**Arc welding robot arm on a pedestal**

**Who needs it and why**
- Shops that weld tube frames and brackets in small cells. Hand welding limits their output, and leads hanging off an arm catch on jigs.

**What we sell**
- A six-axis arm on a floor pedestal, with torch, wire feeding and wire supply. Controller and welding source exist, in their own cabinets.
- 1,500 a year, one version.

**Targets**
- Payload 6 kg at the tool flange, torch included; its centre up to 80 mm ahead of the flange and 50 mm off its axis.
- Reach 1,437 mm, from the vertical axis to the wrist centre.
- Travel: 300° about the vertical, 210° of wrist bend, 700° about the tool flange.
- Speed: 225°/s on the three main axes, 425°/s on the next two, 629°/s at the flange.
- Repeatability ±0.1 mm.
- Welding: 350 A at 60 % duty, 1.2 mm wire, argon.
- The torch lead must not catch on work or jigs, and must change without dismantling the arm.
- The arm holds its pose when power fails. Main axes are bounded mechanically if control fails.
- A replacement arm runs the old programs after a zero check.
- Complete station under 400 kg.

**Fits to**
- Tool flange ISO 9409-1-40-4-M6.
- Controller: 200 V three-phase, 3,400 W of motors.
- Standard 300 mm, 15 kg wire reel.
- Floor: M20 anchors, footing within 650 × 650 mm; the wire supply may reach 700 mm from the centre on one side. Arm's foot 1.0 to 1.3 m above the floor.

**Environment**
- Indoors; spatter, fume and grinding dust. Welding potential must stay off the arm.

**Making**
- We machine, weld, paint and assemble. Forges, foundries, extruders, plastic and rubber moulders, sheet-metal, tube-bending, sintering and gear shops, and suppliers of drives, bearings, cables and electronics are within reach.

# The design

**What the arm must carry**

1. **Load cases.** I allow 16 kg for the upper arm, 20 kg for the elbow with its drives and feeder, 8 kg for the forearm, 3 kg for the wrist and 6 kg of payload. Stretched level, their levers from the shoulder are about 0.29, 0.58, 0.95, 1.3 and 1.48 m. That makes 36.6 kg m × 9.81 = about 360 N m. At the elbow, forearm, wrist and payload give 8 × 0.37 + 3 × 0.72 + 6 × 0.9 = 10.5 kg m, or 103 N m. With the elbow's own off-axis parts I allow 120 N m. At the wrist the payload alone gives 6 × 9.81 × √(0.207² + 0.05²) = 12.5 N m.

2. **Reach.** The shoulder stands 160 mm out and the upper arm is 580 mm long. The forearm is 673 mm along and 180 mm offset, so √(673² + 180²) = 697 mm. The sum is 1,437 mm.

**Where the wire and the current go**

3. **Feeder on the elbow.** A feeder on the pedestal would have to push wire through every joint. On the elbow, behind the roll joint, it needs only a 667 mm torch cable. It weighs about 4.3 kg and costs the shoulder 4.3 × 9.81 × 0.54 = 23 N m. The 180 mm offset makes its room: its underside lies 74 mm below the roll axis, 35 mm clear of the elbow drum's 71 mm radius. With an offset of 130 mm the two would collide.

4. **Torch cable through the forearm.** A lead over the arm is simpler, but it is the one that catches. So the roll axis is hollow. The 16 mm cable runs in a stainless pipe of 23 mm bore, past an open guide ring and into a hollow wrist. Nested drive shafts to the wrist would narrow that same centre. I put the two wrist motors in the forearm instead and drive past the cable with belts on one side.

5. **Hollow turn axis.** Cables looped round the base would sweep the cell. They rise through a pipe of 49 mm bore as loose, greased fine cores. At ±170° over 0.28 m they twist 170 / 0.28 = 607°/m, so I specify cores that bear 650.

6. **Insulation.** The feeder housing is live. A 4 mm phenolic plate and four collared bushes part it from its bracket, and a phenolic flange carries the torch. Eight AWG8 cores (69 mm²) carry 350 × √0.6 = 271 A rms, or 3.9 A/mm².

**Six axes, six drives**

7. **One-sided joints.** A forked upper arm would stand in the way when the forearm folds back. The arm therefore lies wholly to the right of the elbow, which swings from −180° to +85°. The price is an overhung joint, which the reducers' own main bearings must carry; their moment ratings are still to be checked.

8. **Torque and speed.** All six axis motors have 24 V brakes and run to 5,000 rpm.

| Axis | Ratio | Rated / peak, N m | Needed, N m | Speed, at motor rpm |
|---|---|---|---|---|
| Turn | 32.54 × 74/22 = 109 | 205 / 620 | inertia only | 225°/s, 4,104 |
| Shoulder | 126 | 412 / 1,029 | 360 | 225°/s, 4,725 |
| Elbow | 126 | 240 / 612 | 120 | 225°/s, 4,725 |
| Roll | 15 × 106/24 = 66 | 16 / 48 | 12.5 + wrist and forearm's side arm | 425°/s, 4,693 |
| Bend | 50 × 40/30 = 67 | 14.5 / 34 | 12.5 + wrist | 425°/s, 4,722 |
| Twist | 60/18 × 54/18 × 54/18 = 30 | 8 / 14 | 2.9 | 629°/s, 3,145 |

9. **Main reducers.** These are bought cycloidal units. Nine M10 screws on a 94 mm circle hold the upper arm by friction: 9 × 45 kN × 0.15 × 0.047 m = 2,860 N m, against 1,029. Bare heads would press the aluminium with 45,000 / 106 mm² = 424 MPa. A 4 mm steel ring at least doubles the area; whether A356 bears the remaining 212 MPa isn't shown yet.

10. **Roll mesh.** The gearhead slides in a slot, so the spur mesh is set at assembly instead of by tolerance.

**Structure**

11. **Iron below, aluminium above.** Base and turret are cast iron: their weight loads no joint against gravity. The castings beyond the shoulder are A356.

12. **Pedestal.** Two bent channels of 8 mm plate form a 276 mm square column with eight gussets. The column alone tilts 1,029 × 1.096 / (210 GPa × 1.03 × 10⁻⁴ m⁴) = 0.05 mrad at peak shoulder torque, 0.08 mm at full reach. The top plate is machined loose and screwed on over shims, which avoids milling a 1.1 m weldment.

13. **Exchange.** Two 10 mm dowels, 254 mm apart, locate the foot, one in a slot. Their 0.02 mm of play can shift the wrist by 0.02 × 1,437 / 254 = 0.11 mm to either side.

**Making, at 1,500 a year**

- Base, turret, upper arm and forearm: sand cast on cores, with milled seats.
- Elbow, roll housing, wrist housing and connector box: gravity die cast in steel moulds, which asks for draft and clear partings.
- Small gears: 16MnCr5, hobbed with thinned teeth, case hardened. Large wheels: tempered 42CrMo4, hobbed last, as a quench would warp them.
- Covers: injection moulded PC-ABS, 3 mm walls.
- Brackets: laser-cut sheet, bent where needed.
- Bought: motors, reducers, bearings, belts, bevel pair, seals, feeder, torch with its cable, plugs, reel.

**Assembly and service**

1. Weld and paint the pedestal; shim and screw on its top.
2. Join turret, turn reducer and base on the bench; set them on the dowels.
3. Add the turn motor, shoulder reducer and motor, then the upper arm.
4. Hang the elbow with its reducer; add its motor.
5. Fit the roll joint, forearm and roll drive; set the mesh.
6. Build up the wrist; lay the belts on slack, then tension them by sliding the motor plates.
7. Fit feeder, valve and clamps; lay the harnesses, then fit the connector box and close the covers.
8. With the wrist straight, thread the torch cable in from the front, pin first, and mount the torch.

Each axis has a gauge pin or notches for its zero. Grease nipples serve the gear chambers, and two M12 eye-bolt seats lift the arm.

**Check against the brief**

- Payload: met by rated torque on four axes. Roll and bend are to be tested: only 3.5 and 2 N m are left for the weight of wrist and side arm, for the seals' friction and for bending the torch cable. These must be added up from weighed parts before release.
- Reach: met, 1,437 mm.
- Travel: met in angle, with 340°, 240° and 800°. The ends of the bend travel cost the torch cable life, as below.
- Speed: met, with 225, 425 and 629°/s.
- Repeatability: missed in roll and twist, to be tested on the other axes. I estimate 3.5 arcmin of lost motion in roll, which is 0.5 mm at the wire tip with the wrist bent. Programs that reverse the load on this axis will show it. The 0.04 mm of play set in the spur mesh makes 0.04 / 53 rad = 2.6 arcmin of it. Before release a sprung second wheel beside the roll wheel must take that up, which leaves 0.9 arcmin, or 0.13 mm of the 0.2 allowed; its room and the load it adds to the gearhead have still to be worked out. In twist the thinned teeth leave 0.16 / 27 / 3 + 0.02 / 27 = 0.0027 rad, or 0.24 mm at the contact tip, 88 mm off the axis; a split, sprung idler must take up all but 0.09 mm: it opens only until the tighter of its two meshes is full, and doesn't act on the bevel pair.
- Welding current and wire: sized for, with 271 / 50 = 5.4 A/mm² in the torch cable; heating and argon flow to be tested.
- Torch lead: changing it from the front is met, as its 16 mm pin passes the wrist's 18.3 mm opening. Not catching is to be tested, as about 320 mm lie open between forearm and wrist.
- Holding without power: to be tested. Every axis motor has a brake; the shoulder's must hold 360 / 126 = 2.9 N m.
- Mechanical bounds: partly missed. Stops on the three main axes catch an overrun at teaching speed, not at full speed, so a runaway arm could hit someone. Before release they and the castings behind them must be sized to stop the loaded arm from full speed, and proved in a crash test. The model still has the stops and castings for teaching speed only, and it still lacks the sprung second wheel in roll and the split idler in twist.
- Exchange: to be tested; the dowels give ±0.11 mm. Each 0.01 mm of play in the shoulder's zero notches, 85 mm out, adds 0.01 × 1,277 / 85 = 0.15 mm, so their tolerance must be set.
- Mass: met by estimate, 345 kg.
- Supply: met, 200 V and 3,400 W.
- Tool flange and wire reel: met, with four M6 on a 40 mm circle, 50 mm spigot, 25 mm bore and 6 mm pin; a 330 × 140 mm case holds the 300 mm reel.
- Welding potential off the arm, spatter and dust: to be tested.
- Floor: met. Eight 26 mm holes for M20 anchors, footing 550 × 550 mm, reel 618 mm from the centre, foot at 1,160 mm.

Weak spots still open:

- At the ends of bend travel the torch cable's radius falls to about 46 mm, where five diameters would ask for 80. It is a wear part, but the guide must be moved to widen the bend, or a cable rated for 46 mm found.
- At peak roll torque the pinion loads the gearhead with 48 / 0.053 / cos 20° = 964 N, above its 780 N radial rating. This happens only in hard acceleration and braking, and its life needs a test. The drive must be limited to 780 × 0.053 × cos 20° = 39 N m, less the sprung wheel's share, or a stronger gearhead chosen.

design.py (build123d, millimetres) builds the pieces and their assembly, and ends with product, the parts list, where each made piece names the folder of its shop programs. Its other words: bodies: what moves as one, the first standing still; joins: how the copies of a body hold; joints: a tree, each at 0 in the pose drawn; couples: gears, screws, belts and cables; cables: drawn only; order: each copy with the way it comes from, and how far; show: about six seconds of the product at work; stands: false if it is held, hung or bolted down; mounted: what a wall, door or bench holds; yearly: how many are made in a year; spec: the ratings, loads, sizes and flows of such a product; turn: leaves its place by turning; drives: what moves each axis; tools: tool points with their payload; unit: two parts of one bought reducer or screw; harnesses: wires and cables with their ends, holds and runs, cut to length. Part 1 of 7:

FILE: design.py
import functools
import math
from bisect import bisect
from collections import namedtuple
from itertools import accumulate

from build123d import *


# Six-axis arc welding robot, 6 kg, with the torch cable through the forearm, on a welded pedestal.
# Each link is drawn in its own frame: x forward, y to the left, z up. A place on a face is (y, z), (x, z) or (x, y).

Pocket = namedtuple("Pocket", "name way floor top size at island fit corner boss lead", defaults=([(0, 0)], 0, False, 10, 0, True))  # island: all round it is cleared; boss: it stands in a bore
Holes = namedtuple("Holes", "name way level at d depth kind", defaults=("through",))  # through, reamed, dowel, tapped, tapped through
Turned = namedtuple("Turned", "outside inside lead", defaults=((), 0.4))  # outlines as (diameter, z); lead: chamfer on each corner
Strip = namedtuple("Strip", "line thick bend width place holes")  # sheet folded along a line of its middle; it runs from z = 0 to width
Gear = namedtuple("Gear", "module teeth z0 z1 backlash", defaults=(0.02,))  # backlash: what each tooth is thinned by, in modules
Keyway = namedtuple("Keyway", "width reach")
Servo = namedtuple("Servo", "side pilot circle screw flange stator brake encoder shaft shaft_length key end_screw sockets")  # sockets: the diameters of round, sealed ones
Reducer = namedtuple("Reducer", "outer body length flange case_circle case_count case_screw carrier circle screw bore crank sun ring")  # ring: the bore of the carrier's O-ring
Bearing = namedtuple("Bearing", "bore outer width split")
Saddle = namedtuple("Saddle", "at inner outer start end")  # an arc of rib: radii, and angles from +x toward +z
Pulley = namedtuple("Pulley", "teeth hub hub_length")
Buffer = namedtuple("Buffer", "at thread stud head")


def circle_of(diameter, count, start=0, centre=(0, 0)):
    turns = [math.radians(start + 360 * k / count) for k in range(count)]
    return [(centre[0] + diameter / 2 * math.cos(t), centre[1] + diameter / 2 * math.sin(t)) for t in turns]


def corners_of(width, height, centre=(0, 0)):
    return [(centre[0] + a * width / 2, centre[1] + b * height / 2) for a, b in ((1, 1), (-1, 1), (-1, -1), (1, -1))]


def stepped(start, *steps):
    """The outline of a stepped shaft or bore: from z = start, each step is (diameter, z at its end)."""
    starts = [start, *(z for _, z in steps)]
    return [point for (d, z), z0 in zip(steps, starts) for point in ((d, z0), (d, z))]


def sunk(way, level, depth):
    return level - depth if way[0] == "+" else level + depth


def motor_seat(name, way, level, motor, at=(0, 0), wall=0):
    """The O-ring lies in a step round the motor's pilot. Through a wall, the bore is cut from the far side, in one set-up with the reducer's seat."""
    far_side = {"+": "-", "-": "+"}[way[0]] + way[1]
    bore = (far_side, sunk(way, level, -STOCK), sunk(way, level, wall)) if wall else (way, sunk(way, level, MOTOR_PILOT + 1), level)
    return [Pocket(f"{name} bore", *bore, motor.pilot, [at], fit=True, lead=False),
            Pocket(f"{name} O-ring step", way, sunk(way, level, MOTOR_STEP_DEPTH), level, motor.pilot + 2 * MOTOR_STEP_WIDTH, [at])]


def reducer_seat(name, way, level, depth, reducer, at=(0, 0)):
    """The case is centred by its pilot, and the grip of its screws carries the torque."""
    return Pocket(f"{name} bore", way, sunk(way, level, depth), level, reducer.body + REDUCER_PLAY, [at], fit=True)


def zero_notch(way, level, at, size=(14, 6), depth=5):
    """With the axis at zero, a 6 mm gauge drops into the notches of both its links."""
    return Pocket("Zero notch", way, sunk(way, level, depth), level, size, [at], corner=2)


# ---------------------------------------------------------------- axes
PEDESTAL_HEIGHT = 1160
SHOULDER_OUT, SHOULDER_HEIGHT = 160, 375
UPPER_ARM_LENGTH = 580
ELBOW_OFFSET = 180
FOREARM_LENGTH = 673
FLANGE_OUT = 127
POSE = {"turn": 85, "shoulder": 57, "elbow": 20, "roll": 85, "bend": 45, "twist": 135}
TRAVEL = {"turn": (-170, 170), "shoulder": (-90, 155), "elbow": (-180, 85), "roll": (-190, 190), "bend": (-130, 110), "twist": (-400, 400)}

# ---------------------------------------------------------------- shop sizes
STOCK = 3  # on cast faces that are machined
DRAFT = 2
LEAD_IN = 0.5
EDGE_BREAK = 0.3  # the chamfer round the milled faces of castings, and on the open edges of the pedestal's plates
PILOT_PLAY = 0.03  # h7 pilots in H7 bores
MILLED_PLAY = 0.1  # on milled pilots and spigots
REDUCER_PLAY = 0.03  # a reducer's seat is too wide for the boring head, and is finish milled this much over size
SLOT_PLAY = 0.02  # across the slot in which the roll gearhead slides
SEAT_PLAY, JOURNAL_GRIP = 0.01, 0.005  # H7 seats and k5 journals of ball bearings: the inner ring is pressed, the outer one slides
END_FLOAT, SHIM = 0.2, 0.2  # behind a shaft's second bearing; the middle size of a set of shims
DOWEL, DOWEL_LENGTH, DOWEL_DEPTH, DOWEL_FIT = 4, 12, 7, 0.02  # a dowel is this tight in one piece, and this loose in the other
NIP = 0.5  # the gap under a split bearing ring's cap, which so clamps the ring whatever its width and its seat's depth come to
PITCH = {3: 0.5, 4: 0.7, 5: 0.8, 6: 1.0, 8: 1.25, 10: 1.5, 12: 1.75, 14: 1.5, 16: 2.0, 20: 1.5, 24: 1.5}  # ISO 261; M14, M20 and M24 are fine
TAP_DRILL = {3: 2.5, 4: 3.3, 5: 4.2, 6: 5.0, 8: 6.8, 10: 8.5, 12: 10.2, 14: 12.5, 16: 14.0, 20: 18.5}
CLEAR = {3: 3.4, 4: 4.5, 5: 5.5, 6: 6.6, 8: 9, 10: 11, 12: 13.5, 16: 18}  # ISO 273
HEAD = {3: (5.5, 2.5), 4: (7, 3), 5: (8.5, 4), 6: (10, 5), 8: (13, 6), 10: (16, 8), 12: (18, 10), 16: (24, 14)}  # ISO 4762: head, key

# ---------------------------------------------------------------- bought drives and bearings
TURN_MOTOR = Servo(80, 70, 90, 5, 8, 104, 40, 30, 16, 40, Keyway(5, 10.3), 5, (21, 15))
SHOULDER_MOTOR = Servo(100, 95, 115, 8, 10, 108, 40, 32, 19, 36, Keyway(6, 12.3), 6, (21, 15))
ELBOW_MOTOR = Servo(80, 70, 90, 5, 8, 62, 36, 30, 16, 40, Keyway(5, 10.3), 5, (21, 15))
WRIST_MOTOR = Servo(40, 30, 46, 4, 6, 54, 28, 18, 8, 25, None, 0, None)
ROLL_MOTOR = WRIST_MOTOR._replace(sockets=(14, 12))
MOTOR_PILOT, MOTOR_COLLAR = 3, 4  # from the flange to the pilot's face, and to the shaft's shoulder
MOTOR_CORD, MOTOR_STEP_DEPTH, MOTOR_STEP_WIDTH = 1, 0.75, 1.4  # the O-ring round a motor's pilot, ISO 3601
MOTOR_STOCK = 7  # a side, in the cored hole for a motor
SHAFT_FLAT, SOCKET_RISE = 0.5, 5
TURN_REDUCER = Reducer(222, 193, 68, (24, 46), 208, 8, 8, 165, 140, 10, 57, 56, 70, 118)
SHOULDER_REDUCER = Reducer(159, 136, 65, (20, 40), 148, 16, 6, 118, 94, 10, 26, 34, 20, 40)
ELBOW_REDUCER = Reducer(133, 113, 62, (18, 36), 123, 16, 5, 94, 76, 8, 24, 28, 20, 38)
CARRIER_SCREWS, CARRIER_THREAD, RING_PINS = 9, 18, 40
CORD, GROOVE_DEPTH, GROOVE_WIDTH = 2, 1.6, 2.7  # O-rings, ISO 3601
ROLL_BEARING, TWIST_BEARING = Bearing(70, 100, 13, 84.2), Bearing(40, 65, 10, 52)
BALL_684, BALL_695, BALL_686, BALL_688, BALL_6800 = Bearing(4, 9, 4, 5.6), Bearing(5, 13, 4, 7.6), Bearing(6, 13, 5, 8.2), Bearing(8, 16, 5, 10.6), Bearing(10, 19, 5, 12.9)
BALL_6813 = Bearing(65, 85, 10, 74)
TURN_SEAL, ROLL_SEAL, BULKHEAD_SEAL, TWIST_SEAL = (55, 70, 8), (80, 100, 10), (75, 90, 8), (50, 62, 7)  # DIN 3760
SHAFT_SEAL = (10, 14, 3)  # on the twist shaft, between the gear case and the belts
SEAL_ENTRY = {50: 46.4, 55: 51.3, 75: 70.7, 80: 75.5}  # DIN 3760: the small end of the cone that leads a shaft into its seal
GEARHEAD_LENGTH, GEARHEAD_PILOT, GEARHEAD_CIRCLE, GEARHEAD_SHAFT, GEARHEAD_KEY = 52, 35, 50, 12, Keyway(4, 7.8)
GEARHEAD_FLANGE, GEARHEAD_FLANGE_THICK, GEARHEAD_RATIO = 57.5, 6, 15
WAVE_BODY, WAVE_FLANGE, WAVE_CIRCLE, WAVE_OUTPUT, WAVE_OUTPUT_CIRCLE, WAVE_INPUT, WAVE_INPUT_CIRCLE = 64, 80, 73, 54, 40, 32, 25.5
WAVE_WASHER, WAVE_WASHER_HEIGHT = (12.8, 15.6, 0.2), 0.8

# ---------------------------------------------------------------- pedestal
COLUMN, COLUMN_WALL, COLUMN_BEND = 276, 8, 10
SOLE_THICK, SOLE_SIZE, SOLE_WAIST, TOE_WIDTH, TOE_REACH = 20, (550, 400), (292, 196), 30, 275
TOP_PLATE, TOP_THICK, TOP_STOCK = 292, 23, 2  # the welded column is too tall for the mill, so its top is faced loose and screwed on
HEAD_PLATE, HEAD_THICK, HEAD_OPENING = 266, 20, 180  # welded on the column, under the top
TOP_SCREWS, TOP_SCREW_SEAT, TOP_SHIM = corners_of(192, 192), 6.5, (17, 40, 1)  # shims take up the weld's warp, so that the screws leave the top flat
COLUMN_LENGTH = PEDESTAL_HEIGHT - SOLE_THICK - HEAD_THICK - TOP_SHIM[2] - TOP_THICK
CABLE_PORT, CABLE_PORT_AT = 70, (-60, 950)
GUSSET_OUTLINE, GUSSET_THICK, GUSSET_OFFSET = [(0, 0), (132, 0), (132, 20), (14, 800), (0, 800)], 10, 112
ANCHOR_HOLE, ANCHORS = 26, corners_of(480, 330) + corners_of(110, 344)
SOLE_DRAINS = [Holes("Drain and clamping holes", "+Z", SOLE_THICK, corners_of(200, 200), 8, SOLE_THICK)]  # inside the column
FOOT_BOLTS = corners_of(240, 240)
FOOT_DOWEL, FOOT_DOWELS = 10, [(0, 127), (0, -127)]  # a robot that is exchanged keeps its programs
FOOT_SLOT = (FOOT_DOWEL + DOWEL_FIT, 12)  # for the second dowel, along the line to the first
TOP_CUTS = [Pocket("Foot seat", "+Z", TOP_THICK, TOP_THICK + TOP_STOCK, 1.4 * TOP_PLATE, island=200),
            Pocket("Head seats", "+Z", TOP_SCREW_SEAT, TOP_THICK, 26, TOP_SCREWS),
            Holes("Foot dowels", "+Z", TOP_THICK, FOOT_DOWELS, FOOT_DOWEL - DOWEL_FIT, 14, "dowel")]
TOP_BOLTS = Holes("Foot bolts", "+Z", TOP_THICK, FOOT_BOLTS, 16, TOP_THICK, "tapped through")
TOP_SCREW_HOLES = Holes("Top screws", "+Z", TOP_THICK + TOP_STOCK, TOP_SCREWS, CLEAR[16], TOP_THICK + TOP_STOCK)
HEAD_CUTS = [Holes("Top screws", "+Z", HEAD_THICK, TOP_SCREWS, 16, HEAD_THICK, "tapped through")]
TOP_DRAINS = [Holes("Drain and clamping holes", "+Z", TOP_THICK + TOP_STOCK, circle_of(140, 4, 45), 8, TOP_THICK + TOP_STOCK)]
TOP_VENT, FLOOR_DUCT = 40, 100
REEL_ARM, REEL_ARM_WALL, REEL_ARM_LENGTH, REEL_ARM_AT, REEL_BOLT_OUT = 40, 3, 190, (80, 450), 160
REEL_CASE, REEL_WIDTH, REEL_AT, REEL_HEAD, REEL_OUTLET, REEL_SOCKET = 330, 140, (-170, 155), (300, 200), (90, 40), 72

# ---------------------------------------------------------------- base
FOOT, FOOT_THICK, FOOT_CORNER = 280, 24, 20
DRUM_RADIUS, BASE_HEIGHT, WELL_RADIUS = 138, 140, 117
TUNNEL_END, TUNNEL_WIDTH, TUNNEL_HEIGHT, TUNNEL_WALL = -200, 190, 126, 14
DECK_UNDER, DECK_TOP = 56, 72
PIPE, PIPE_BORE, PIPE_COLLAR, PIPE_FOOT, PIPE_LENGTH = TURN_SEAL[0], 49, 65, DECK_TOP - 10, 134
TUNNEL_ROOF, CONDUIT_GROOVE, CONDUIT_GROOVE_AT = 96, (34, 30), (-41, 20)  # the wire conduit dips into the tunnel's floor
TURN_OUTLET_AT, TURN_OUTLET_HEIGHT, TURN_OUTLET_LEVEL = (-11, -52), 62.5, -133.5  # old grease leaves through the carrier and the deck
ZERO_PIN, ZERO_PIN_AT = 8, (0, -126)  # with axis 1 at zero, a gauge pin drops through the turret into the base
BASE_CLAMP_AT, BASE_CLAMP_LEVEL, BASE_CLAMP_HEAD = (-160, 0), 12, 7  # its screw is reached from below, beside the pedestal
EARTH_AT, EARTH_LEVEL = (-186, 40), 93
STOP_AT, STOP_SEAT, STOP_TOP, STOP_TONGUE, STOP_CAP, STOP_CAP_WALL = (-177, 0), 116, 165, (30, 20), 30, 3
STOP_FOOT, STOP_FOOT_THICK, STOP_SCREWS = 80, 12, [(0, 30), (0, -30)]
STOP_CUTS = [Holes("Screws", "+Z", STOP_FOOT_THICK, STOP_SCREWS, CLEAR[10], STOP_FOOT_THICK)]
BOX_MIDDLE = (0, 63)
BOX_SCREWS = corners_of(164, 102, BOX_MIDDLE)
TURN_CARRIER_SCREWS = circle_of(TURN_REDUCER.circle, CARRIER_SCREWS)
BASE_DRAINS = [Holes("Drain and clamping holes", "+Z", DECK_TOP, circle_of(208, 4, 45), 8, 20)]
BASE_CUTS = [
    Pocket("Foot face", "-Z", 0, -STOCK, (380, 310), [(-32, 0)]),
    Holes("Foot bolts", "-Z", 0, FOOT_BOLTS, CLEAR[16], FOOT_THICK),
    Holes("Foot dowel", "-Z", 0, FOOT_DOWELS[:1], FOOT_DOWEL + DOWEL_FIT, 12, "dowel"),
    Pocket("Foot dowel slot", "-Z", 12, 0, FOOT_SLOT, FOOT_DOWELS[1:], corner=FOOT_SLOT[0] / 2),
    Pocket("Clamp screw seat", "-Z", BASE_CLAMP_HEAD, 0, 11, [BASE_CLAMP_AT]),
    Holes("Clamp screw", "-Z", BASE_CLAMP_HEAD, [BASE_CLAMP_AT], CLEAR[6], 8),
    Pocket("Carrier screw seats", "-Z", DECK_UNDER, DECK_UNDER - STOCK, 20, TURN_CARRIER_SCREWS),
    Holes("Carrier screws", "-Z", DECK_UNDER, TURN_CARRIER_SCREWS, CLEAR[10], 20),
    Pocket("Rim", "+Z", BASE_HEIGHT, BASE_HEIGHT + STOCK, (300, 300)),
    Pocket("Stop seat", "+Z", STOP_SEAT, TUNNEL_HEIGHT + 1, (54, STOP_FOOT + MILLED_PLAY), [(STOP_AT[0] - 5, 0)], corner=6),
    Pocket("Carrier seat", "+Z", DECK_TOP, DECK_TOP + 4, TURN_REDUCER.carrier + MILLED_PLAY, fit=True),
    Pocket("Pipe seat", "+Z", PIPE_FOOT, DECK_TOP, PIPE_COLLAR, fit=True),
    Pocket("Washer seats", "+Z", FOOT_THICK - 2, FOOT_THICK, 32, FOOT_BOLTS),
    Holes("Stop screws", "+Z", STOP_SEAT, [(STOP_AT[0], y) for _, y in STOP_SCREWS], 10, STOP_SEAT - TUNNEL_ROOF, "tapped through"),
    Holes("Grease way", "+Z", DECK_TOP, [TURN_OUTLET_AT], 8, 8.5),
    Holes("Zero pin", "+Z", BASE_HEIGHT, [ZERO_PIN_AT], ZERO_PIN, 10, "dowel"),
    Pocket("Box face", "-X", TUNNEL_END, TUNNEL_END - 8, (220, 170), [(0, 68)]),
    Pocket("Clamp seat", "-X", BASE_CLAMP_AT[0] + 14, TUNNEL_END, (90, 30), [(0, BASE_CLAMP_LEVEL + 15)]),
    Holes("Box screws", "-X", TUNNEL_END, BOX_SCREWS, 6, 14, "tapped"),
    Pocket("Earth seat", "+Y", EARTH_LEVEL, EARTH_LEVEL + 3, 16, [EARTH_AT]),
    Holes("Earth post", "+Y", EARTH_LEVEL, [EARTH_AT], 6, 15, "tapped through"),
    Pocket("Outlet seat", "-Y", TURN_OUTLET_LEVEL, TURN_OUTLET_LEVEL - 4, 22, [(TURN_OUTLET_AT[0], TURN_OUTLET_HEIGHT)]),
    Holes("Outlet plug", "-Y", TURN_OUTLET_LEVEL, [(TURN_OUTLET_AT[0], TURN_OUTLET_HEIGHT)], 14, 15, "tapped"),
    Holes("Grease outlet", "-Y", TURN_OUTLET_LEVEL, [(TURN_OUTLET_AT[0], TURN_OUTLET_HEIGHT)], 12, 86)]
CENTRE_PIPE = Turned([*stepped(0, (PIPE_COLLAR + 0.05, 10), (PIPE, PIPE_LENGTH - 5)), (SEAL_ENTRY[PIPE], PIPE_LENGTH)], stepped(0, (PIPE_BORE, PIPE_LENGTH)), 0.5)
PIPE_BUSH = Turned(stepped(-12, (PIPE_BORE + 0.1, 0), (54, 5)), [(47.5, -12), (46, -8), (46, 0), (46.8, 2.2), (48.8, 4), (52, 5)], 0.3)  # the cables slide on it

# ---------------------------------------------------------------- connector box
BOX_END, BOX_SIZE, BOX_WALL, BOX_TOP = -285, (188, 124), 7, 126
BATTERY_COVER, BATTERY_COVER_HEIGHT, BATTERY_COVER_AT = (80, 140), 50, (-243, -12)
BATTERY_COVER_SCREWS = corners_of(66, 126)
BOARD_SIZE, BOARD_THICK, BOARD_AT, BOARD_STAND = (36, 84), 1.6, (-258, 2), 6
BOARD_SCREWS, ENCODER_PLUGS = corners_of(27, 75), [(-9, 9 * k - 20) for k in range(6)]
BATTERY_AT, BATTERY_SCREWS = (-243, -61), [(-17, 0), (17, 0)]
WIRE_SLOT, WIRE_SLOT_AT = (20, 76), (-224, 2)
PLATE_THICK = 4
PLATE_SCREWS, BOX_HEAD_SEAT = corners_of(140, 106, BOX_MIDDLE), BOX_END + 7
SOCKET_PLACES, SOCKET_WINDOW, SOCKET_SCREWS = [(54, 63), (-6, 63)], (35, 66), corners_of(32, 83)  # heavy-duty housings, size 10B
SOCKET_WIDTH, LEVER_WIDTH, LEVER_PIN, LEVER_PIVOT, LEVER_PEG = 43, 57, 5, (14, 14), (20, 28)
WELD_INLET, GAS_INLET, WIRE_INLET, WELD_PLUG, WELD_PLUG_AT = (-56, 84), (-72, 54), (-55, 22), 64, 8
PLATE_CUTS = [Holes("Socket screws", "+Z", PLATE_THICK, [(y + a, z + b) for y, z in SOCKET_PLACES for a, b in SOCKET_SCREWS], 4, PLATE_THICK, "tapped through"),
              Holes("Gas and wire inlets", "+Z", PLATE_THICK, [GAS_INLET, WIRE_INLET], 14, PLATE_THICK, "tapped through"),
              Holes("Welding socket", "+Z", PLATE_THICK, [WELD_INLET], 20, PLATE_THICK, "tapped through")]
BOX_CUTS = [
    Pocket("Front face", "+X", TUNNEL_END, TUNNEL_END + STOCK, (220, 160), [BOX_MIDDLE]),
    Holes("Box screws, front half", "+X", TUNNEL_END, BOX_SCREWS, 7, 44),
    Pocket("Plate face", "-X", BOX_END, BOX_END - STOCK, (220, 160), [BOX_MIDDLE]),
    Pocket("Head seats", "-X", BOX_HEAD_SEAT, BOX_END, 11, BOX_SCREWS),
    Pocket("Reliefs for the socket screws", "-X", BOX_END + 2, BOX_END, 6, [(SOCKET_PLACES[0][0] + a, SOCKET_PLACES[0][1] + b) for a, b in SOCKET_SCREWS if a > 0]),
    Holes("Box screws, rear half", "-X", BOX_HEAD_SEAT, BOX_SCREWS, 7, 37),
    Holes("Plate screws", "-X", BOX_END, PLATE_SCREWS, 5, 10, "tapped"),
    Pocket("Cover seat", "+Z", BOX_TOP, BOX_TOP + 6, (120, 180), [BATTERY_COVER_AT]),
    Pocket("Wire slot", "+Z", BOX_TOP - 14, BOX_TOP, WIRE_SLOT, [WIRE_SLOT_AT], corner=8),
    Holes("Cover screws", "+Z", BOX_TOP, [(BATTERY_COVER_AT[0] + x, BATTERY_COVER_AT[1] + y) for x, y in BATTERY_COVER_SCREWS], 4, 8, "tapped"),
    Holes("Board and battery screws", "+Z", BOX_TOP, [(BOARD_AT[0] + x, BOARD_AT[1] + y) for x, y in BOARD_SCREWS]
          + [(BATTERY_AT[0] + x, BATTERY_AT[1] + y) for x, y in BATTERY_SCREWS], 3, 7.5, "tapped")]

# ---------------------------------------------------------------- turret
SHOULDER_AT = (SHOULDER_OUT, SHOULDER_HEIGHT)
TURRET_SEAT = DECK_TOP + TURN_REDUCER.flange[1]
TURRET_DECK, TURRET_RADIUS = 193, 152
TURRET_SKIRT, TURRET_DISC = 226, [(0, 140), (TURRET_RADIUS - 7, 140), (TURRET_RADIUS, 148), (TURRET_RADIUS, 170), (146, 178), (118, 191), (0, 191)]
PILLAR, PILLAR_THICK = [(46, 160), (128, 160), (142, 200), (184, 268), (190, 358), (79, 358)], 58
RING_RADIUS, RING_WALL = 85, 25
CARRIER_FACE = -113  # both ends of the upper arm bear here
SHOULDER_SEAT = CARRIER_FACE + SHOULDER_REDUCER.flange[1]
REAR_WALL = [(-112, -108, 196), (-62, -110, 258), (0, -118, 264), (56, -102, 262), (100, -64, 258), (128, -52, 226), (153, 10, 170)]  # y, inner x, top
RATING_PAD, RATING_PAD_AT, RATING_PAD_RISE = (44, 40), (-106, 204), 2
TURRET_CLAMP_AT, TURRET_CLAMP_LEVEL = (-74, -86), 215
POST_SHEET, POST_WIDTH, POST_FACE, POST_TOE, POST_SCREWS = 5, 56, -29, -74, [(-60, 14), (-60, -14)]  # a post holds both bundles over axis 1
POST_CLAMP_AT, POST_TIE, TIE_HOLE, TIE_SPAN = (0, 356), (-9, 280), 6, 18
TIE_POST, TIE_POST_LENGTH, TIE_POST_STUD, DECK_TIE_AT, SHOULDER_TIE_AT = 10, 35, 10, (24, -46), (87, 357)  # hexagon standoffs that branches are tied to
TURN_PINION_GEAR, CENTRE_WHEEL_GEAR = Gear(1.5, 22, 23, 39, 0.05), Gear(1.5, 74, 0, 14, 0.03)
TURN_MOTOR_AT = (0, (TURN_PINION_GEAR.teeth + CENTRE_WHEEL_GEAR.teeth) * TURN_PINION_GEAR.module / 2)
TURN_CASE_SCREWS = circle_of(TURN_REDUCER.case_circle, TURN_REDUCER.case_count)
TURN_MOTOR_SCREWS = circle_of(TURN_MOTOR.circle, 4, 45, TURN_MOTOR_AT)
SHOULDER_CASE_SCREWS = circle_of(SHOULDER_REDUCER.case_circle, SHOULDER_REDUCER.case_count, 0, SHOULDER_AT)
SHOULDER_MOTOR_SCREWS = circle_of(SHOULDER_MOTOR.circle, 4, 45, SHOULDER_AT)
TURN_NIPPLE_AT, TURN_VENT_AT, SHOULDER_NIPPLE_AT, SHOULDER_NIPPLE_LEVEL = (-16, -66), (16, -66), (SHOULDER_OUT, -43), 456
SADDLE_FACE = -101
SHOULDER_SADDLE = Saddle(SHOULDER_AT, 92, 110, 189, 286)
TURRET_CLAMPING = [(67, 113), (0, 134), (-67, -113), (67, -113)]  # they hold it on the mill's table
TURRET_DOG, TURRET_DOG_SPAN = [(120, 34), (146, 34), (154, 13), (182, 13)], (143, 185)  # half its plan
CHAMBER_TOP, PINION_WAY = 169, 44
CENTRE_BEARINGS = (48.5, CHAMBER_TOP - DECK_TOP)  # the centre gear runs in the reducer's carrier and in the turret; heights over the base's deck
CENTRE_BEARING_TOP = CHAMBER_TOP + BALL_6813.width + END_FLOAT
RING_EYE_AT, RING_EYE_LEVEL, WALL_EYE_AT, WALL_EYE_LEVEL = (SHOULDER_OUT, -16), 462, (-127, 0), 263
EYE_SEAT = 34  # for the 30 collar of an M12 eye bolt, DIN 580
SHOULDER_NOTCH, ELBOW_NOTCH = (84, -14.5), (-70, 12)  # from the axes
TURRET_CUTS = [
    Pocket("Case seat", "-Z", TURRET_SEAT, TURRET_SEAT - 2 * STOCK, 244),
    reducer_seat("Case", "-Z", TURRET_SEAT, 24, TURN_REDUCER),
    Pocket("Centre bearing seat", "-Z", CENTRE_BEARING_TOP, CHAMBER_TOP, BALL_6813.outer + SEAT_PLAY, fit=True),
    Pocket("Seal seat", "-Z", CENTRE_BEARING_TOP + TURN_SEAL[2], CENTRE_BEARING_TOP, TURN_SEAL[1], fit=True),
    Holes("Case screws", "-Z", TURRET_SEAT, TURN_CASE_SCREWS, 8, 16, "tapped"),
    Holes("Zero pin", "-Z", 144, [ZERO_PIN_AT], ZERO_PIN, 44, "reamed"),
    Holes("Clamping holes", "-Z", 144, TURRET_CLAMPING, 9, 44),
    Pocket("Clamp seat", "+Z", TURRET_CLAMP_LEVEL, TURRET_CLAMP_LEVEL + 45, (110, 34), [(TURRET_CLAMP_AT[0] - 20, TURRET_CLAMP_AT[1])]),
    Holes("Clamp screw", "+Z", TURRET_CLAMP_LEVEL, [TURRET_CLAMP_AT], 6, 11, "tapped"),
    Pocket("Post seat", "+Z", TURRET_CLAMP_LEVEL, TURRET_CLAMP_LEVEL + 7, (60, POST_WIDTH + 20), [(POST_SCREWS[0][0], 0)]),
    Holes("Post screws", "+Z", TURRET_CLAMP_LEVEL, POST_SCREWS, 6, 13, "tapped"),
    Pocket("Motor deck", "+Z", TURRET_DECK, TURRET_DECK + 8, (86, 104), [(0, 74)]),
    Pocket("Seal deck", "+Z", TURRET_DECK, TURRET_DECK + 8, (79, 132), [(-3.5, -24)], corner=8),
    *motor_seat("Turn motor", "+Z", TURRET_DECK, TURN_MOTOR, TURN_MOTOR_AT),
    Pocket("Pipe way", "+Z", TURRET_DECK - 8, TURRET_DECK, PIPE + 4),
    Pocket("Eye seat on the ring", "+Z", RING_EYE_LEVEL, RING_EYE_LEVEL + STOCK, 2 * EYE_SEAT, [RING_EYE_AT]),
    Pocket("Eye seat on the wall", "+Z", WALL_EYE_LEVEL, WALL_EYE_LEVEL + 5, EYE_SEAT, [WALL_EYE_AT]),
    *[Holes("Eye bolt", "+Z", level, [at], 12, 21, "tapped") for at, level in ((RING_EYE_AT, RING_EYE_LEVEL), (WALL_EYE_AT, WALL_EYE_LEVEL))],
    Holes("Motor screws", "+Z", TURRET_DECK, TURN_MOTOR_SCREWS, 5, 11, "tapped"),
    Holes("Tie post", "+Z", TURRET_DECK, [DECK_TIE_AT], 6, TIE_POST_STUD + 1, "tapped"),
    Holes("Turn grease ways", "+Z", TURRET_DECK, [TURN_NIPPLE_AT, TURN_VENT_AT], 6, 24, "tapped through"),
    Pocket("Nipple seat", "+Z", SHOULDER_NIPPLE_LEVEL, SHOULDER_NIPPLE_LEVEL + 4, 16, [SHOULDER_NIPPLE_AT]),
    Holes("Shoulder grease way", "+Z", SHOULDER_NIPPLE_LEVEL, [SHOULDER_NIPPLE_AT], 6, 18, "tapped through"),
    Pocket("Shoulder case seat", "-Y", SHOULDER_SEAT, SHOULDER_SEAT - STOCK, 180, [SHOULDER_AT]),
    reducer_seat("Shoulder case", "-Y", SHOULDER_SEAT, 27, SHOULDER_REDUCER, SHOULDER_AT),
    Holes("Shoulder case screws", "-Y", SHOULDER_SEAT, SHOULDER_CASE_SCREWS, 6, 13, "tapped"),
    zero_notch("-Y", SHOULDER_SEAT, (SHOULDER_OUT + SHOULDER_NOTCH[0], SHOULDER_HEIGHT + SHOULDER_NOTCH[1])),
    Pocket("Shoulder motor face", "+Y", 0, STOCK, 174, [SHOULDER_AT]),
    *motor_seat("Shoulder motor", "+Y", 0, SHOULDER_MOTOR, SHOULDER_AT, RING_WALL),
    Holes("Tie post", "+Y", 0, [SHOULDER_TIE_AT], 6, TIE_POST_STUD + 1, "tapped"),
    Holes("Shoulder motor screws", "+Y", 0, SHOULDER_MOTOR_SCREWS, 8, 17, "tapped")]
CENTRE_WHEEL_LEVEL, CENTRE_WHEEL_SCREWS = 151, circle_of(86, 6)
CENTRE_WHEEL = Turned(stepped(0, (114, 14)), stepped(0, (TURN_REDUCER.sun, 14)))
CENTRE_WHEEL_CUTS = [Pocket("Head seats", "+Z", 8, 14, 10, CENTRE_WHEEL_SCREWS), Holes("Screws", "+Z", 8, CENTRE_WHEEL_SCREWS, CLEAR[5], 8)]
TURN_PINION = Turned(stepped(0, (28, 23), (36, 39)), stepped(0, (TURN_MOTOR.shaft, 39)))

# ---------------------------------------------------------------- upper arm
ARM_INNER, ARM_PARTING, ARM_OUTER, ARM_WALL = -108, -128, -172, 10
ARM_ROWS = [(0, -72, 72), (66, -85, 54), (115, -91, 36), (215, -95, 18), (330, -88, 16), (400, -80, 23), (480, -70, 40), (580, -58, 58)]  # z, back, front
ARM_OPENINGS, ARM_OPENING, ARM_DRAIN_AT = [(-36, 217), (-36, 335)], 44, (-66, 140)
ELBOW_AT = (0, UPPER_ARM_LENGTH)
HUB_WEB = -133
Hub = namedtuple("Hub", "at radius recess cap cap_circle reducer toward")  # toward: the side on which the arm leaves it
SHOULDER_HUB, ELBOW_HUB = Hub((0, 0), 86, 116, 142, 130, SHOULDER_REDUCER, 1), Hub(ELBOW_AT, 73, 96, 122, 110, ELBOW_REDUCER, -1)
ARM_CLAMPS, ARM_CLAMP_LEVEL = [(-34, 170), (-28, 420)], -180
BUFFERS, BUFFER_LENGTH = [Buffer((0, 100), 20, 36, 30), Buffer(circle_of(172, 1, -126, ELBOW_AT)[0], 16, 22, 26)], 20
SPARE_BOSS, SPARE_BOSS_AT = 30, (-54, 88)  # beside the shoulder's stop pin
PRESSURE_RING = 4  # steel, between the carrier screws' heads and the aluminium
HUB_DIMPLE = 4.5
ARM_DRAINS = [Holes("Grease drains", "-Y", HUB_WEB + HUB_DIMPLE, [SHOULDER_HUB.at, ELBOW_HUB.at], 8, 11, "tapped through")]
ARM_CUTS = [
    *[Pocket("Hub face", "+Y", ARM_INNER, ARM_INNER + STOCK, 2 * hub.radius + 8, [hub.at]) for hub in (SHOULDER_HUB, ELBOW_HUB)],
    *[Pocket("Carrier seat", "+Y", CARRIER_FACE, ARM_INNER, hub.reducer.carrier + MILLED_PLAY, [hub.at], fit=True) for hub in (SHOULDER_HUB, ELBOW_HUB)],
    Pocket("Buffer seats", "+Y", ARM_INNER, ARM_INNER + STOCK, 48, [SPARE_BOSS_AT, *(buffer.at for buffer in BUFFERS)]),
    *[Holes("Buffer stud", "+Y", ARM_INNER, [buffer.at], buffer.thread, buffer.stud + 3, "tapped") for buffer in BUFFERS],
    *[zero_notch("+Y", ARM_INNER, (x, hub.at[1] + z)) for hub, (x, z) in ((SHOULDER_HUB, SHOULDER_NOTCH), (ELBOW_HUB, ELBOW_NOTCH))],
    Holes("Drain", "+Y", ARM_INNER - 3, [ARM_DRAIN_AT], 14, 18),
    *[Pocket("Cap seat", "-Y", ARM_OUTER, ARM_OUTER - STOCK, hub.cap + 14, [hub.at]) for hub in (SHOULDER_HUB, ELBOW_HUB)],
    *[Pocket("Screw recess", "-Y", HUB_WEB, ARM_OUTER, hub.recess, [hub.at]) for hub in (SHOULDER_HUB, ELBOW_HUB)],
    *[Holes("Carrier screws", "-Y", HUB_WEB, circle_of(hub.reducer.circle, CARRIER_SCREWS, 0, hub.at), CLEAR[hub.reducer.screw], 20) for hub in (SHOULDER_HUB, ELBOW_HUB)],
    *[Holes("Cap screws", "-Y", ARM_OUTER, circle_of(hub.cap_circle, 4, 45, hub.at), 4, 10, "tapped") for hub in (SHOULDER_HUB, ELBOW_HUB)],
    *[Pocket("Clamp seat", "-Y", ARM_CLAMP_LEVEL, ARM_CLAMP_LEVEL - STOCK, (80, 42), [at]) for at in ARM_CLAMPS],
    Holes("Clamp screws", "-Y", ARM_CLAMP_LEVEL, ARM_CLAMPS, 6, 11, "tapped")]
COVER_WALL, CAP_RISE = 3, 8
COVER_FILLET, SEAT_FILLET = COVER_WALL / 2, 0.5  # where a moulding's walls meet, and round a screw's seat
COVER_HOLE = 4.8  # ISO 273 coarse for M4, as a moulding's shrinkage scatters
CAP_TONGUE, CAP_TONGUE_RISE, CAP_TONGUE_SLOPE = (0.62, 0.8), 17, 25  # the arm's line runs on over each cap; width and length as shares of the recess

# ---------------------------------------------------------------- elbow and roll joint
ROLL_AT = (0, ELBOW_OFFSET)
ELBOW_DRUM, DRUM_WALL, ELBOW_SEAT = 71, 17, CARRIER_FACE + ELBOW_REDUCER.flange[1]
BARREL_REAR, BARREL_FRONT, BARREL_RADIUS = 85, 200, 74
BARREL = [(0, 82), (58, 82), (66, 104), (72, 134), (BARREL_RADIUS, 165), (BARREL_RADIUS, 203), (0, 203)]
BARREL_BAND = [(0, 128), (70, 128), (74.5, 132), (74.5, 137), (71, 140), (0, 140)]
BARREL_RIB, BARREL_RIB_ROOT = [(0, 88), (62, 88), (69.5, 104), (76, 134), (76, 150), (0, 150)], corners_of(60, 18, (119, 176))
ELBOW_WEB, ELBOW_WEB_DEPTH = [(10, -50), (80, -42), (198, 82), (198, 190), (88, 190), (88, 54), (10, 54)], 58
ELBOW_CHEEK, ELBOW_CHEEK_DEPTH = [(94, -26), (198, 83), (198, 190), (88, 190), (88, 54), (66, 30), (66, 0)], 48
BULKHEAD = (160, 168)
ROLL_PINION_GEAR, ROLL_WHEEL_GEAR = Gear(1, 24, 0, 14, 0.04), Gear(1, 106, 0, 12)
ROLL_MOTOR_AT = (0, ELBOW_OFFSET - (ROLL_PINION_GEAR.teeth + ROLL_WHEEL_GEAR.teeth) * ROLL_PINION_GEAR.module / 2)
ROLL_LOBE, NOSE_SPIGOT, NOSE_FRONT = 33, 124, 226
NOSE_SCREWS = circle_of(136, 6, 0, ROLL_AT)
RETAINER_SCREWS, RETAINER, RETAINER_THICK = circle_of(111, 8, 22.5), (90, 122), 4
GEARHEAD_SCREWS = circle_of(GEARHEAD_CIRCLE, 4, 45, ROLL_MOTOR_AT)
BRACKET_SCREWS = corners_of(92, 40, ROLL_AT)
ELBOW_CASE_SCREWS = circle_of(ELBOW_REDUCER.case_circle, ELBOW_REDUCER.case_count)
ELBOW_MOTOR_SCREWS = circle_of(ELBOW_MOTOR.circle, 4, 45)
HOOD_SEAT, HOOD_POSTS, ELBOW_NIPPLE_AT = -76, [(-18, -14), (-18, 14)], (-34, 0)
STAY_LEVEL, STAY_AT, STAY_SCREWS = -76, (146, 150), [(142, 136), (142, 164)]
GUARD_LEVEL, GUARD_SCREWS = 46, [(118, 62), (118, 104)]
PLUG_SEAT, PLUG_SHEET, PLUG_PLATE_SCREW, WEB_TIE_AT, DRUM_TIE_AT = -56, 3, (126, 88), (106, 88), (-14, 61)  # a cranked plate on the web carries the forearm's plugs
PLUG_PLATE_SPAN, PLUG_PLATE_STEPS, PLUG_PLATE_LIP = (75, 101), (134, 74, 12), -60
WRIST_PLUG, WRIST_PLUGS, WRIST_PLUG_FACE, PLUG_PLATE_TIE = 12.2, [(53, 86), (33, 86)], -28, (-50, 88)
BARREL_PAD, BARREL_PAD_AT, BARREL_PAD_LEVEL = (52, 60), (167, 186), 77
ROLL_NIPPLE_AT, ROLL_NIPPLE_LEVEL = (180, ELBOW_OFFSET), 75
PINION_ROOM, MESH_TRAVEL = 40, 0.6  # the gearhead slides in its seat to set the mesh
ROLL_NOTCH, ROLL_NOTCH_SIZE, BEND_NOTCH = 61, (6, 16), 12
ROLL_VENT_AT, ROLL_VENT_LEVEL, BULKHEAD_SEAL_AT = (180, 190), -71, 162
ELBOW_SADDLE = Saddle((0, 0), 77, 101, -30.5, 43.5)
ELBOW_CUTS = [
    Pocket("Case seat", "-Y", ELBOW_SEAT, ELBOW_SEAT - STOCK, 150),
    reducer_seat("Case", "-Y", ELBOW_SEAT, 28, ELBOW_REDUCER),
    Holes("Case screws", "-Y", ELBOW_SEAT, ELBOW_CASE_SCREWS, 5, 14, "tapped"),
    Pocket("Stay seat", "-Y", STAY_LEVEL, STAY_LEVEL - STOCK, 80, [STAY_AT]),
    Holes("Stay screws", "-Y", STAY_LEVEL, STAY_SCREWS, 6, 12, "tapped"),
    Pocket("Plug plate seat", "-Y", PLUG_SEAT, PLUG_SEAT - STOCK, 52, [(114, 88)]),
    Holes("Plug plate screws", "-Y", PLUG_SEAT, [PLUG_PLATE_SCREW, WEB_TIE_AT], 6, 14, "tapped through"),
    Pocket("Vent seat", "-Y", ROLL_VENT_LEVEL, ROLL_VENT_LEVEL - 5, 12, [ROLL_VENT_AT]),
    Holes("Roll grease vent", "-Y", ROLL_VENT_LEVEL, [ROLL_VENT_AT], 6, 14, "tapped through"),
    Pocket("Motor face", "+Y", 0, STOCK, 122),
    *motor_seat("Motor", "+Y", 0, ELBOW_MOTOR, wall=DRUM_WALL),
    Holes("Motor screws", "+Y", 0, ELBOW_MOTOR_SCREWS, 5, 11, "tapped"),
    Pocket("Tie post seat", "+Y", 0, STOCK, 16, [DRUM_TIE_AT]),
    Holes("Tie post", "+Y", 0, [DRUM_TIE_AT], 6, TIE_POST_STUD + 1, "tapped"),
    Pocket("Guard seat", "+Y", GUARD_LEVEL, GUARD_LEVEL + STOCK, 96, [(104, 80)]),
    Holes("Guard screws", "+Y", GUARD_LEVEL, GUARD_SCREWS, 5, 11, "tapped through"),
    Pocket("Nipple seat", "+Y", ROLL_NIPPLE_LEVEL, ROLL_NIPPLE_LEVEL + 3, 16, [ROLL_NIPPLE_AT]),
    Holes("Roll grease way", "+Y", ROLL_NIPPLE_LEVEL, [ROLL_NIPPLE_AT], 6, 17, "tapped through"),
    Pocket("Front face", "+X", BARREL_FRONT, BARREL_FRONT + STOCK, (180, 210), [(0, 168)]),
    Pocket("Spigot bore", "+X", BARREL_FRONT - 13, BARREL_FRONT, NOSE_SPIGOT + MILLED_PLAY, [ROLL_AT], fit=True),
    Pocket("Bulkhead seal seat", "+X", BULKHEAD_SEAL_AT, BULKHEAD[1] + STOCK, BULKHEAD_SEAL[1], [ROLL_AT], fit=True),
    Pocket("Gearhead slot", "+X", BULKHEAD[0] - 4, BULKHEAD[1] + STOCK, (GEARHEAD_PILOT + SLOT_PLAY, GEARHEAD_PILOT + MESH_TRAVEL), [ROLL_MOTOR_AT], corner=(GEARHEAD_PILOT + SLOT_PLAY) / 2),
    Holes("Roll housing screws", "+X", BARREL_FRONT, NOSE_SCREWS, 5, 10, "tapped"),
    Pocket("Bracket face", "-X", BARREL_REAR, BARREL_REAR - STOCK, 126, [ROLL_AT]),
    Pocket("Gearhead seat", "-X", BULKHEAD[0], BULKHEAD[0] - STOCK, (47, 47), [ROLL_MOTOR_AT], corner=9.5),
    zero_notch("-X", ELBOW_NOTCH[0], (ELBOW_SEAT - 2, ELBOW_NOTCH[1]), depth=7),
    Holes("Bracket screws", "-X", BARREL_REAR, BRACKET_SCREWS, 6, 14, "tapped"),
    Pocket("Hood seat", "-X", HOOD_SEAT, HOOD_SEAT - 5, (64, 60), [(-22, 0)]),
    Holes("Hood posts", "-X", HOOD_SEAT, HOOD_POSTS, 8, 13, "tapped"),
    Holes("Elbow grease way", "-X", HOOD_SEAT, [ELBOW_NIPPLE_AT], 6, 23, "tapped through")]
GEARHEAD_HOLES = [Holes("Gearhead screws", "-X", BULKHEAD[0], pair, 4, 11, kind) for pair, kind in ((GEARHEAD_SCREWS[:2], "tapped through"), (GEARHEAD_SCREWS[2:], "tapped"))]
ROLL_BEARING_AT = BARREL_FRONT - 3
NOSE_CUTS = [
    Pocket("Spigot face", "-X", ROLL_BEARING_AT + NIP, ROLL_BEARING_AT - STOCK, (180, 210), [(0, 168)]),
    Pocket("Flange face", "-X", BARREL_FRONT, ROLL_BEARING_AT + NIP, 210, [ROLL_AT], island=NOSE_SPIGOT - PILOT_PLAY, fit=True),
    Pocket("Bearing seat", "-X", ROLL_BEARING_AT + ROLL_BEARING.width, ROLL_BEARING_AT + NIP, ROLL_BEARING.outer, [ROLL_AT], fit=True),
    Pocket("Shoulder bore", "-X", NOSE_FRONT - 8, ROLL_BEARING_AT + ROLL_BEARING.width, 91, [ROLL_AT]),
    Holes("Retainer screws", "-X", ROLL_BEARING_AT + NIP, [(y, ELBOW_OFFSET + z) for y, z in RETAINER_SCREWS], 4, 10, "tapped"),
    Holes("Flange screws", "-X", BARREL_FRONT, NOSE_SCREWS, CLEAR[5], 20),
    Pocket("Front face", "+X", NOSE_FRONT, NOSE_FRONT + STOCK, 130, [ROLL_AT]),
    Pocket("Seal seat", "+X", NOSE_FRONT - ROLL_SEAL[2], NOSE_FRONT, ROLL_SEAL[1], [ROLL_AT], fit=True),
    zero_notch("+X", NOSE_FRONT, (0, ELBOW_OFFSET + ROLL_NOTCH), ROLL_NOTCH_SIZE, 3),
    Pocket("Head seats", "+X", BARREL_FRONT + 8, NOSE_FRONT, 12, NOSE_SCREWS)]
NECK_END, NECK_PILOT, ROLL_BORE, ROLL_WHEEL_AT, ROLL_CIRCLE = 226, 72, 48, 173, 59
ROLL_SCREWS, ROLL_CLAMP_SCREWS, ROLL_DOWEL_AT = circle_of(ROLL_CIRCLE, 6), circle_of(ROLL_CIRCLE, 3, 30), (0, ROLL_CIRCLE / 2)
ROLL_SHAFT_AT = ROLL_BEARING_AT + 4
ROLL_SHAFT = Turned([*stepped(0, (ROLL_BEARING.bore, 9)), (SEAL_ENTRY[ROLL_SEAL[0]], 9), *stepped(15, (ROLL_SEAL[0], 29))], stepped(0, (ROLL_BORE, 25), (NECK_PILOT, 29)), 0.6)
ROLL_SHAFT_CUTS = [Holes("Neck screws", "-Z", 0, ROLL_SCREWS, CLEAR[5], 25), Holes("Clamp screws", "-Z", 0, ROLL_CLAMP_SCREWS, 4, 8, "tapped"),
                   Holes("Dowel", "+Z", 25, [ROLL_DOWEL_AT], DOWEL - DOWEL_FIT, 7, "dowel")]
ROLL_WHEEL = Turned([(SEAL_ENTRY[BULKHEAD_SEAL[0]], -15), *stepped(-9, (BULKHEAD_SEAL[0], 0), (108, 12), (80, 24), (ROLL_BEARING.bore - PILOT_PLAY, 27.7))],
                    stepped(-15, (68, 4), (ROLL_BORE, 27.7)))
ROLL_WHEEL_CUTS = [Holes("Neck screws", "+Z", 27.7, ROLL_SCREWS, CLEAR[5], 24), Holes("Clamp screws", "+Z", 27.7, ROLL_CLAMP_SCREWS, CLEAR[4], 24)]
ROLL_PINION = Turned(stepped(0, (26, 14)), stepped(0, (GEARHEAD_SHAFT, 14)), 0.3)

# ---------------------------------------------------------------- feeder, hood and cable stay
SHEET, SHEET_BEND = 4, 5
BRACKET_SHEET, BRACKET_WIDTH, BRACKET_FOOT, BRACKET_END, BRACKET_TIE = 5, 116, 140, -140, (22, -49)
FEEDER_TOP, FEEDER_PAD, FEEDER_PAD_THICK, FEEDER_PAD_AT = 224, (130, 56), 4, (-81, -12.5)  # the feeder is live: a plate and four bushes part it from the earthed arm
FEEDER_BUSH, FEEDER_BUSH_HOLE, FEEDER_BUSH_COLLAR = 8, 8.5, (16, 2)
BRACKET_TOP = FEEDER_TOP + FEEDER_PAD_THICK + BRACKET_SHEET
FEEDER_SCREWS = corners_of(70, 26, (-90, -13))
INSULATING_PLATE_CUTS = [Pocket("Feeder bushes", "+Z", -0.3, FEEDER_PAD_THICK, FEEDER_BUSH_HOLE, FEEDER_SCREWS)]
BRACKET_WIRE_HOLE, BRACKET_WIRE_AT, GUIDE_BUSH = 14, (28, ELBOW_OFFSET), 28
FEEDER_SPAN, FEEDER_SIDES, FEEDER_FOOT = (-160, -22), (-35, 10, 45), 106
FEEDER_MIDDLE = sum(FEEDER_SPAN) / 2
FEED_ROLLS, FEEDER_FLOOR = corners_of(50, 30.2, (FEEDER_MIDDLE, ELBOW_OFFSET)), -14  # the upper pair is driven; their grooves close on 1.2 mm wire
FEED_ARM_PIVOT, FEED_ARM_TAIL, FEED_ARM_LEVEL, FEED_ARM = 9, 42, 142, 10  # from the feeder's middle
FEED_POST, FEED_PINION_AT, FEED_PLUNGERS = (-11, 7.2), (FEEDER_MIDDLE, FEED_ROLLS[0][1]), [(FEEDER_MIDDLE + side * FEED_ARM_TAIL, -3) for side in (1, -1)]
FEEDER_MOTOR_AT, FEEDER_MOTOR_SCREWS, FEEDER_MOTOR_SEAT = (FEEDER_MIDDLE - 10, 165), [(10, 15), (10, -15)], -8
FEEDER_COVER_SCREWS = [(FEEDER_MIDDLE + x, 135) for x in (-58, 58)]
FEEDER_LABELS, FEEDER_RIB_AT, FEEDER_GRIPS = [((42, 24), (-118, 155)), ((32, 18), (-58, 148))], (-86, 155), [(FEEDER_MIDDLE + x, 114) for x in (-38, 38)]

GUARD_OUTLINE = [(20, 62), (72, 48), (128, 48), (128, 118), (72, 118), (72, 186), (20, 170)]
GUARD_TIE = (32, 116)  # the wrist motors' cables are tied here, between two slots
INLET_END, OUTLET_END = -245, 52
TORCH_CABLE, GAS_BORE, POWER_PIN, POWER_PIN_LENGTH = 16, 8, 14, 24
PIN_CORE, PIN_SOCKET, PIN_SEAL_AT, OUTLET_LINING = 11.5, 38, 34, (26, 14)  # the pin turns with the forearm in the outlet's lamellas; depths from the outlet's mouth
SWITCH_RINGS, SWITCH_RING, SWITCH_CONTACT = (-11, -5.5), (14, TORCH_CABLE, 3), (TORCH_CABLE, 20, 3)  # slip rings for the collision switch
LUG_PALM, LUG_BARREL, LUG_LENGTH, LUG_WASHER = 4.5, 16.5, 52, (8.4, 18, 2)  # one crimp takes all the welding cores
LUG_WIDTH, LUG_FENCE, LUG_ANGLE = 22, 2, -122  # on the outlet the lug lies in a channel, which stops it turning
SOCKET_TONGUE, SOCKET_TERMINAL, OUTLET_TERMINAL, TERMINAL_THICK = 36, (3, -25), (-34, 26), 12  # the flats that the lugs are screwed to
HOOD_SHEET, HOOD_BACK, HOOD_SIDES, HOOD_SPAN, HOOD_LIP = 3, -121, (-38, 52), (-62, 46), -46
VALVE_AT, VALVE_SCREWS = (22, -22), [(22, -32), (22, -12)]
STAY_WIDTH, STAY_HEEL, STAY_TOE, STAY_END, ELBOW_CLAMP_OUT = 62, 174, 130, -172, -156
CLAMP_SIZE, CLAMP_LANES, CLAMP_BORES, BASE_CLAMP_BORES = (62, 26, 31), (-16, 16), (13, 17), (14.5, 16.5)  # twin cable clamp, after DIN 3015-3
CLAMP_NUT = 8  # in the base clamp's cover plate

# ---------------------------------------------------------------- forearm
BULGE_ROWS = [(223, -39, 39, -39, 39, 2), (250, -38, 38, -38, 38, 2), (274, -39, 39, -39, 39, 2), (292, -47, 45, -46, 46, 2.3),
              (308, -62, 54, -59, 59, 3.2), (326, -70, 58, -67, 67, 4.5), (376, -70, 58, -67, 67, 4.5), (400, -70, 56, -65, 65, 4.5)]
COVER_FACE, COVER_CROWN = -76, -98
SIDE_ARM = [(297, 65, -34), (340, 65, -26), (392, 65, -26), (430, 60, -33), (500, 51, -44), (565, 46, -50), (640, 44, -50), (717, 44, -50)]  # x, half height, inner face
SIDE_ARM_ENDS = dict(start=(12, "flat"), end=(44, "z"))
FOREARM_WALL, SIDE_ROOF = 6, 2.5
WEB_FACE, WEB_SPAN, WEB_SOLID, WEB_WINDOW, WEB_WINDOWS = -71, (400, 634), 505, 30, [(432, 0), (480, 0)]  # a web under the belts closes the side arm to a box, solid where it is flat
BULGE_BAND, BULGE_BAND_AT, BULGE_BAND_LEVEL, BULGE_DIMPLE = (46, 70), (350, -8), 69, [(0, -2.5), (5, -2.5), (8, 1), (0, 1)]
WRIST_AT = (FOREARM_LENGTH, 0)
NECK_SHOULDER, ZERO_LUG, ZERO_LUG_SPAN = NECK_END + 5, (15, 20), (33, 66)  # a lug on the neck has the second zero notch of axis 4
BELT_COVER_SCREWS = [(x, side * z) for x, z in ((304, 26), (420, 55), (520, 44.5), (640, 39)) for side in (1, -1)]
MOTOR_BAY, MOTOR_RISE, MOTOR_SEAT = 352, 35, -66
MOTOR_PLATE, MOTOR_PLATE_SLOTS = (72, 40), [(-29, 0), (29, 0)]
MOTOR_PLATE_CUTS = [Holes("Motor screws", "+Z", SHEET, circle_of(WRIST_MOTOR.circle, 4, 45), WRIST_MOTOR.screw, SHEET, "tapped through")]
MOTOR_PLATE_SCREWS = [(MOTOR_BAY + x, side * MOTOR_RISE) for side in (1, -1) for x, _ in MOTOR_PLATE_SLOTS]
LID_LEVEL, LID_SIZE, LID_HEIGHT, LID_SCREWS = 58, (72, 108), 14, corners_of(58, 94)
GUIDE_AT, GUIDE_LEVEL, GUIDE_THICK, GUIDE_RING, GUIDE_CENTRE, GUIDE_FOOT = 552, -46, 8, (41, 48), (50, -20), 17
GUIDE_SCREWS = [(GUIDE_AT, 9), (GUIDE_AT, -9)]
GUIDE_CUTS = [Holes("Screws", "+X", GUIDE_FOOT, [(z, GUIDE_THICK / 2) for _, z in GUIDE_SCREWS], CLEAR[3], GUIDE_FOOT)]
WAVE_SEAT, WAVE_SCREWS = -57, circle_of(WAVE_CIRCLE, 8, 22.5, WRIST_AT)
GUIDE_TUBE, GUIDE_PIPE, GUIDE_PIPE_WALL, GUIDE_PIPE_SPAN = 25, 24.9, 1, (64, 408)
COLLAR_AT, COLLAR_SIZE, COLLAR_SCREWS = OUTLET_END + 1, (36, 24), [(TORCH_CABLE, 5.5), (GUIDE_PIPE, 17.5)]  # it covers the power pin, and turns it with the pipe
PIN_COLLAR = Turned(stepped(0, COLLAR_SIZE), stepped(0, (TORCH_CABLE + 0.2, GUIDE_PIPE_SPAN[0] - COLLAR_AT), (GUIDE_TUBE, COLLAR_SIZE[1])), 0.8)
PIN_COLLAR_CUTS = [Holes("Set screws", "+X", COLLAR_SIZE[0] / 2, [(0, z) for _, z in COLLAR_SCREWS], 5, 11, "tapped through")]
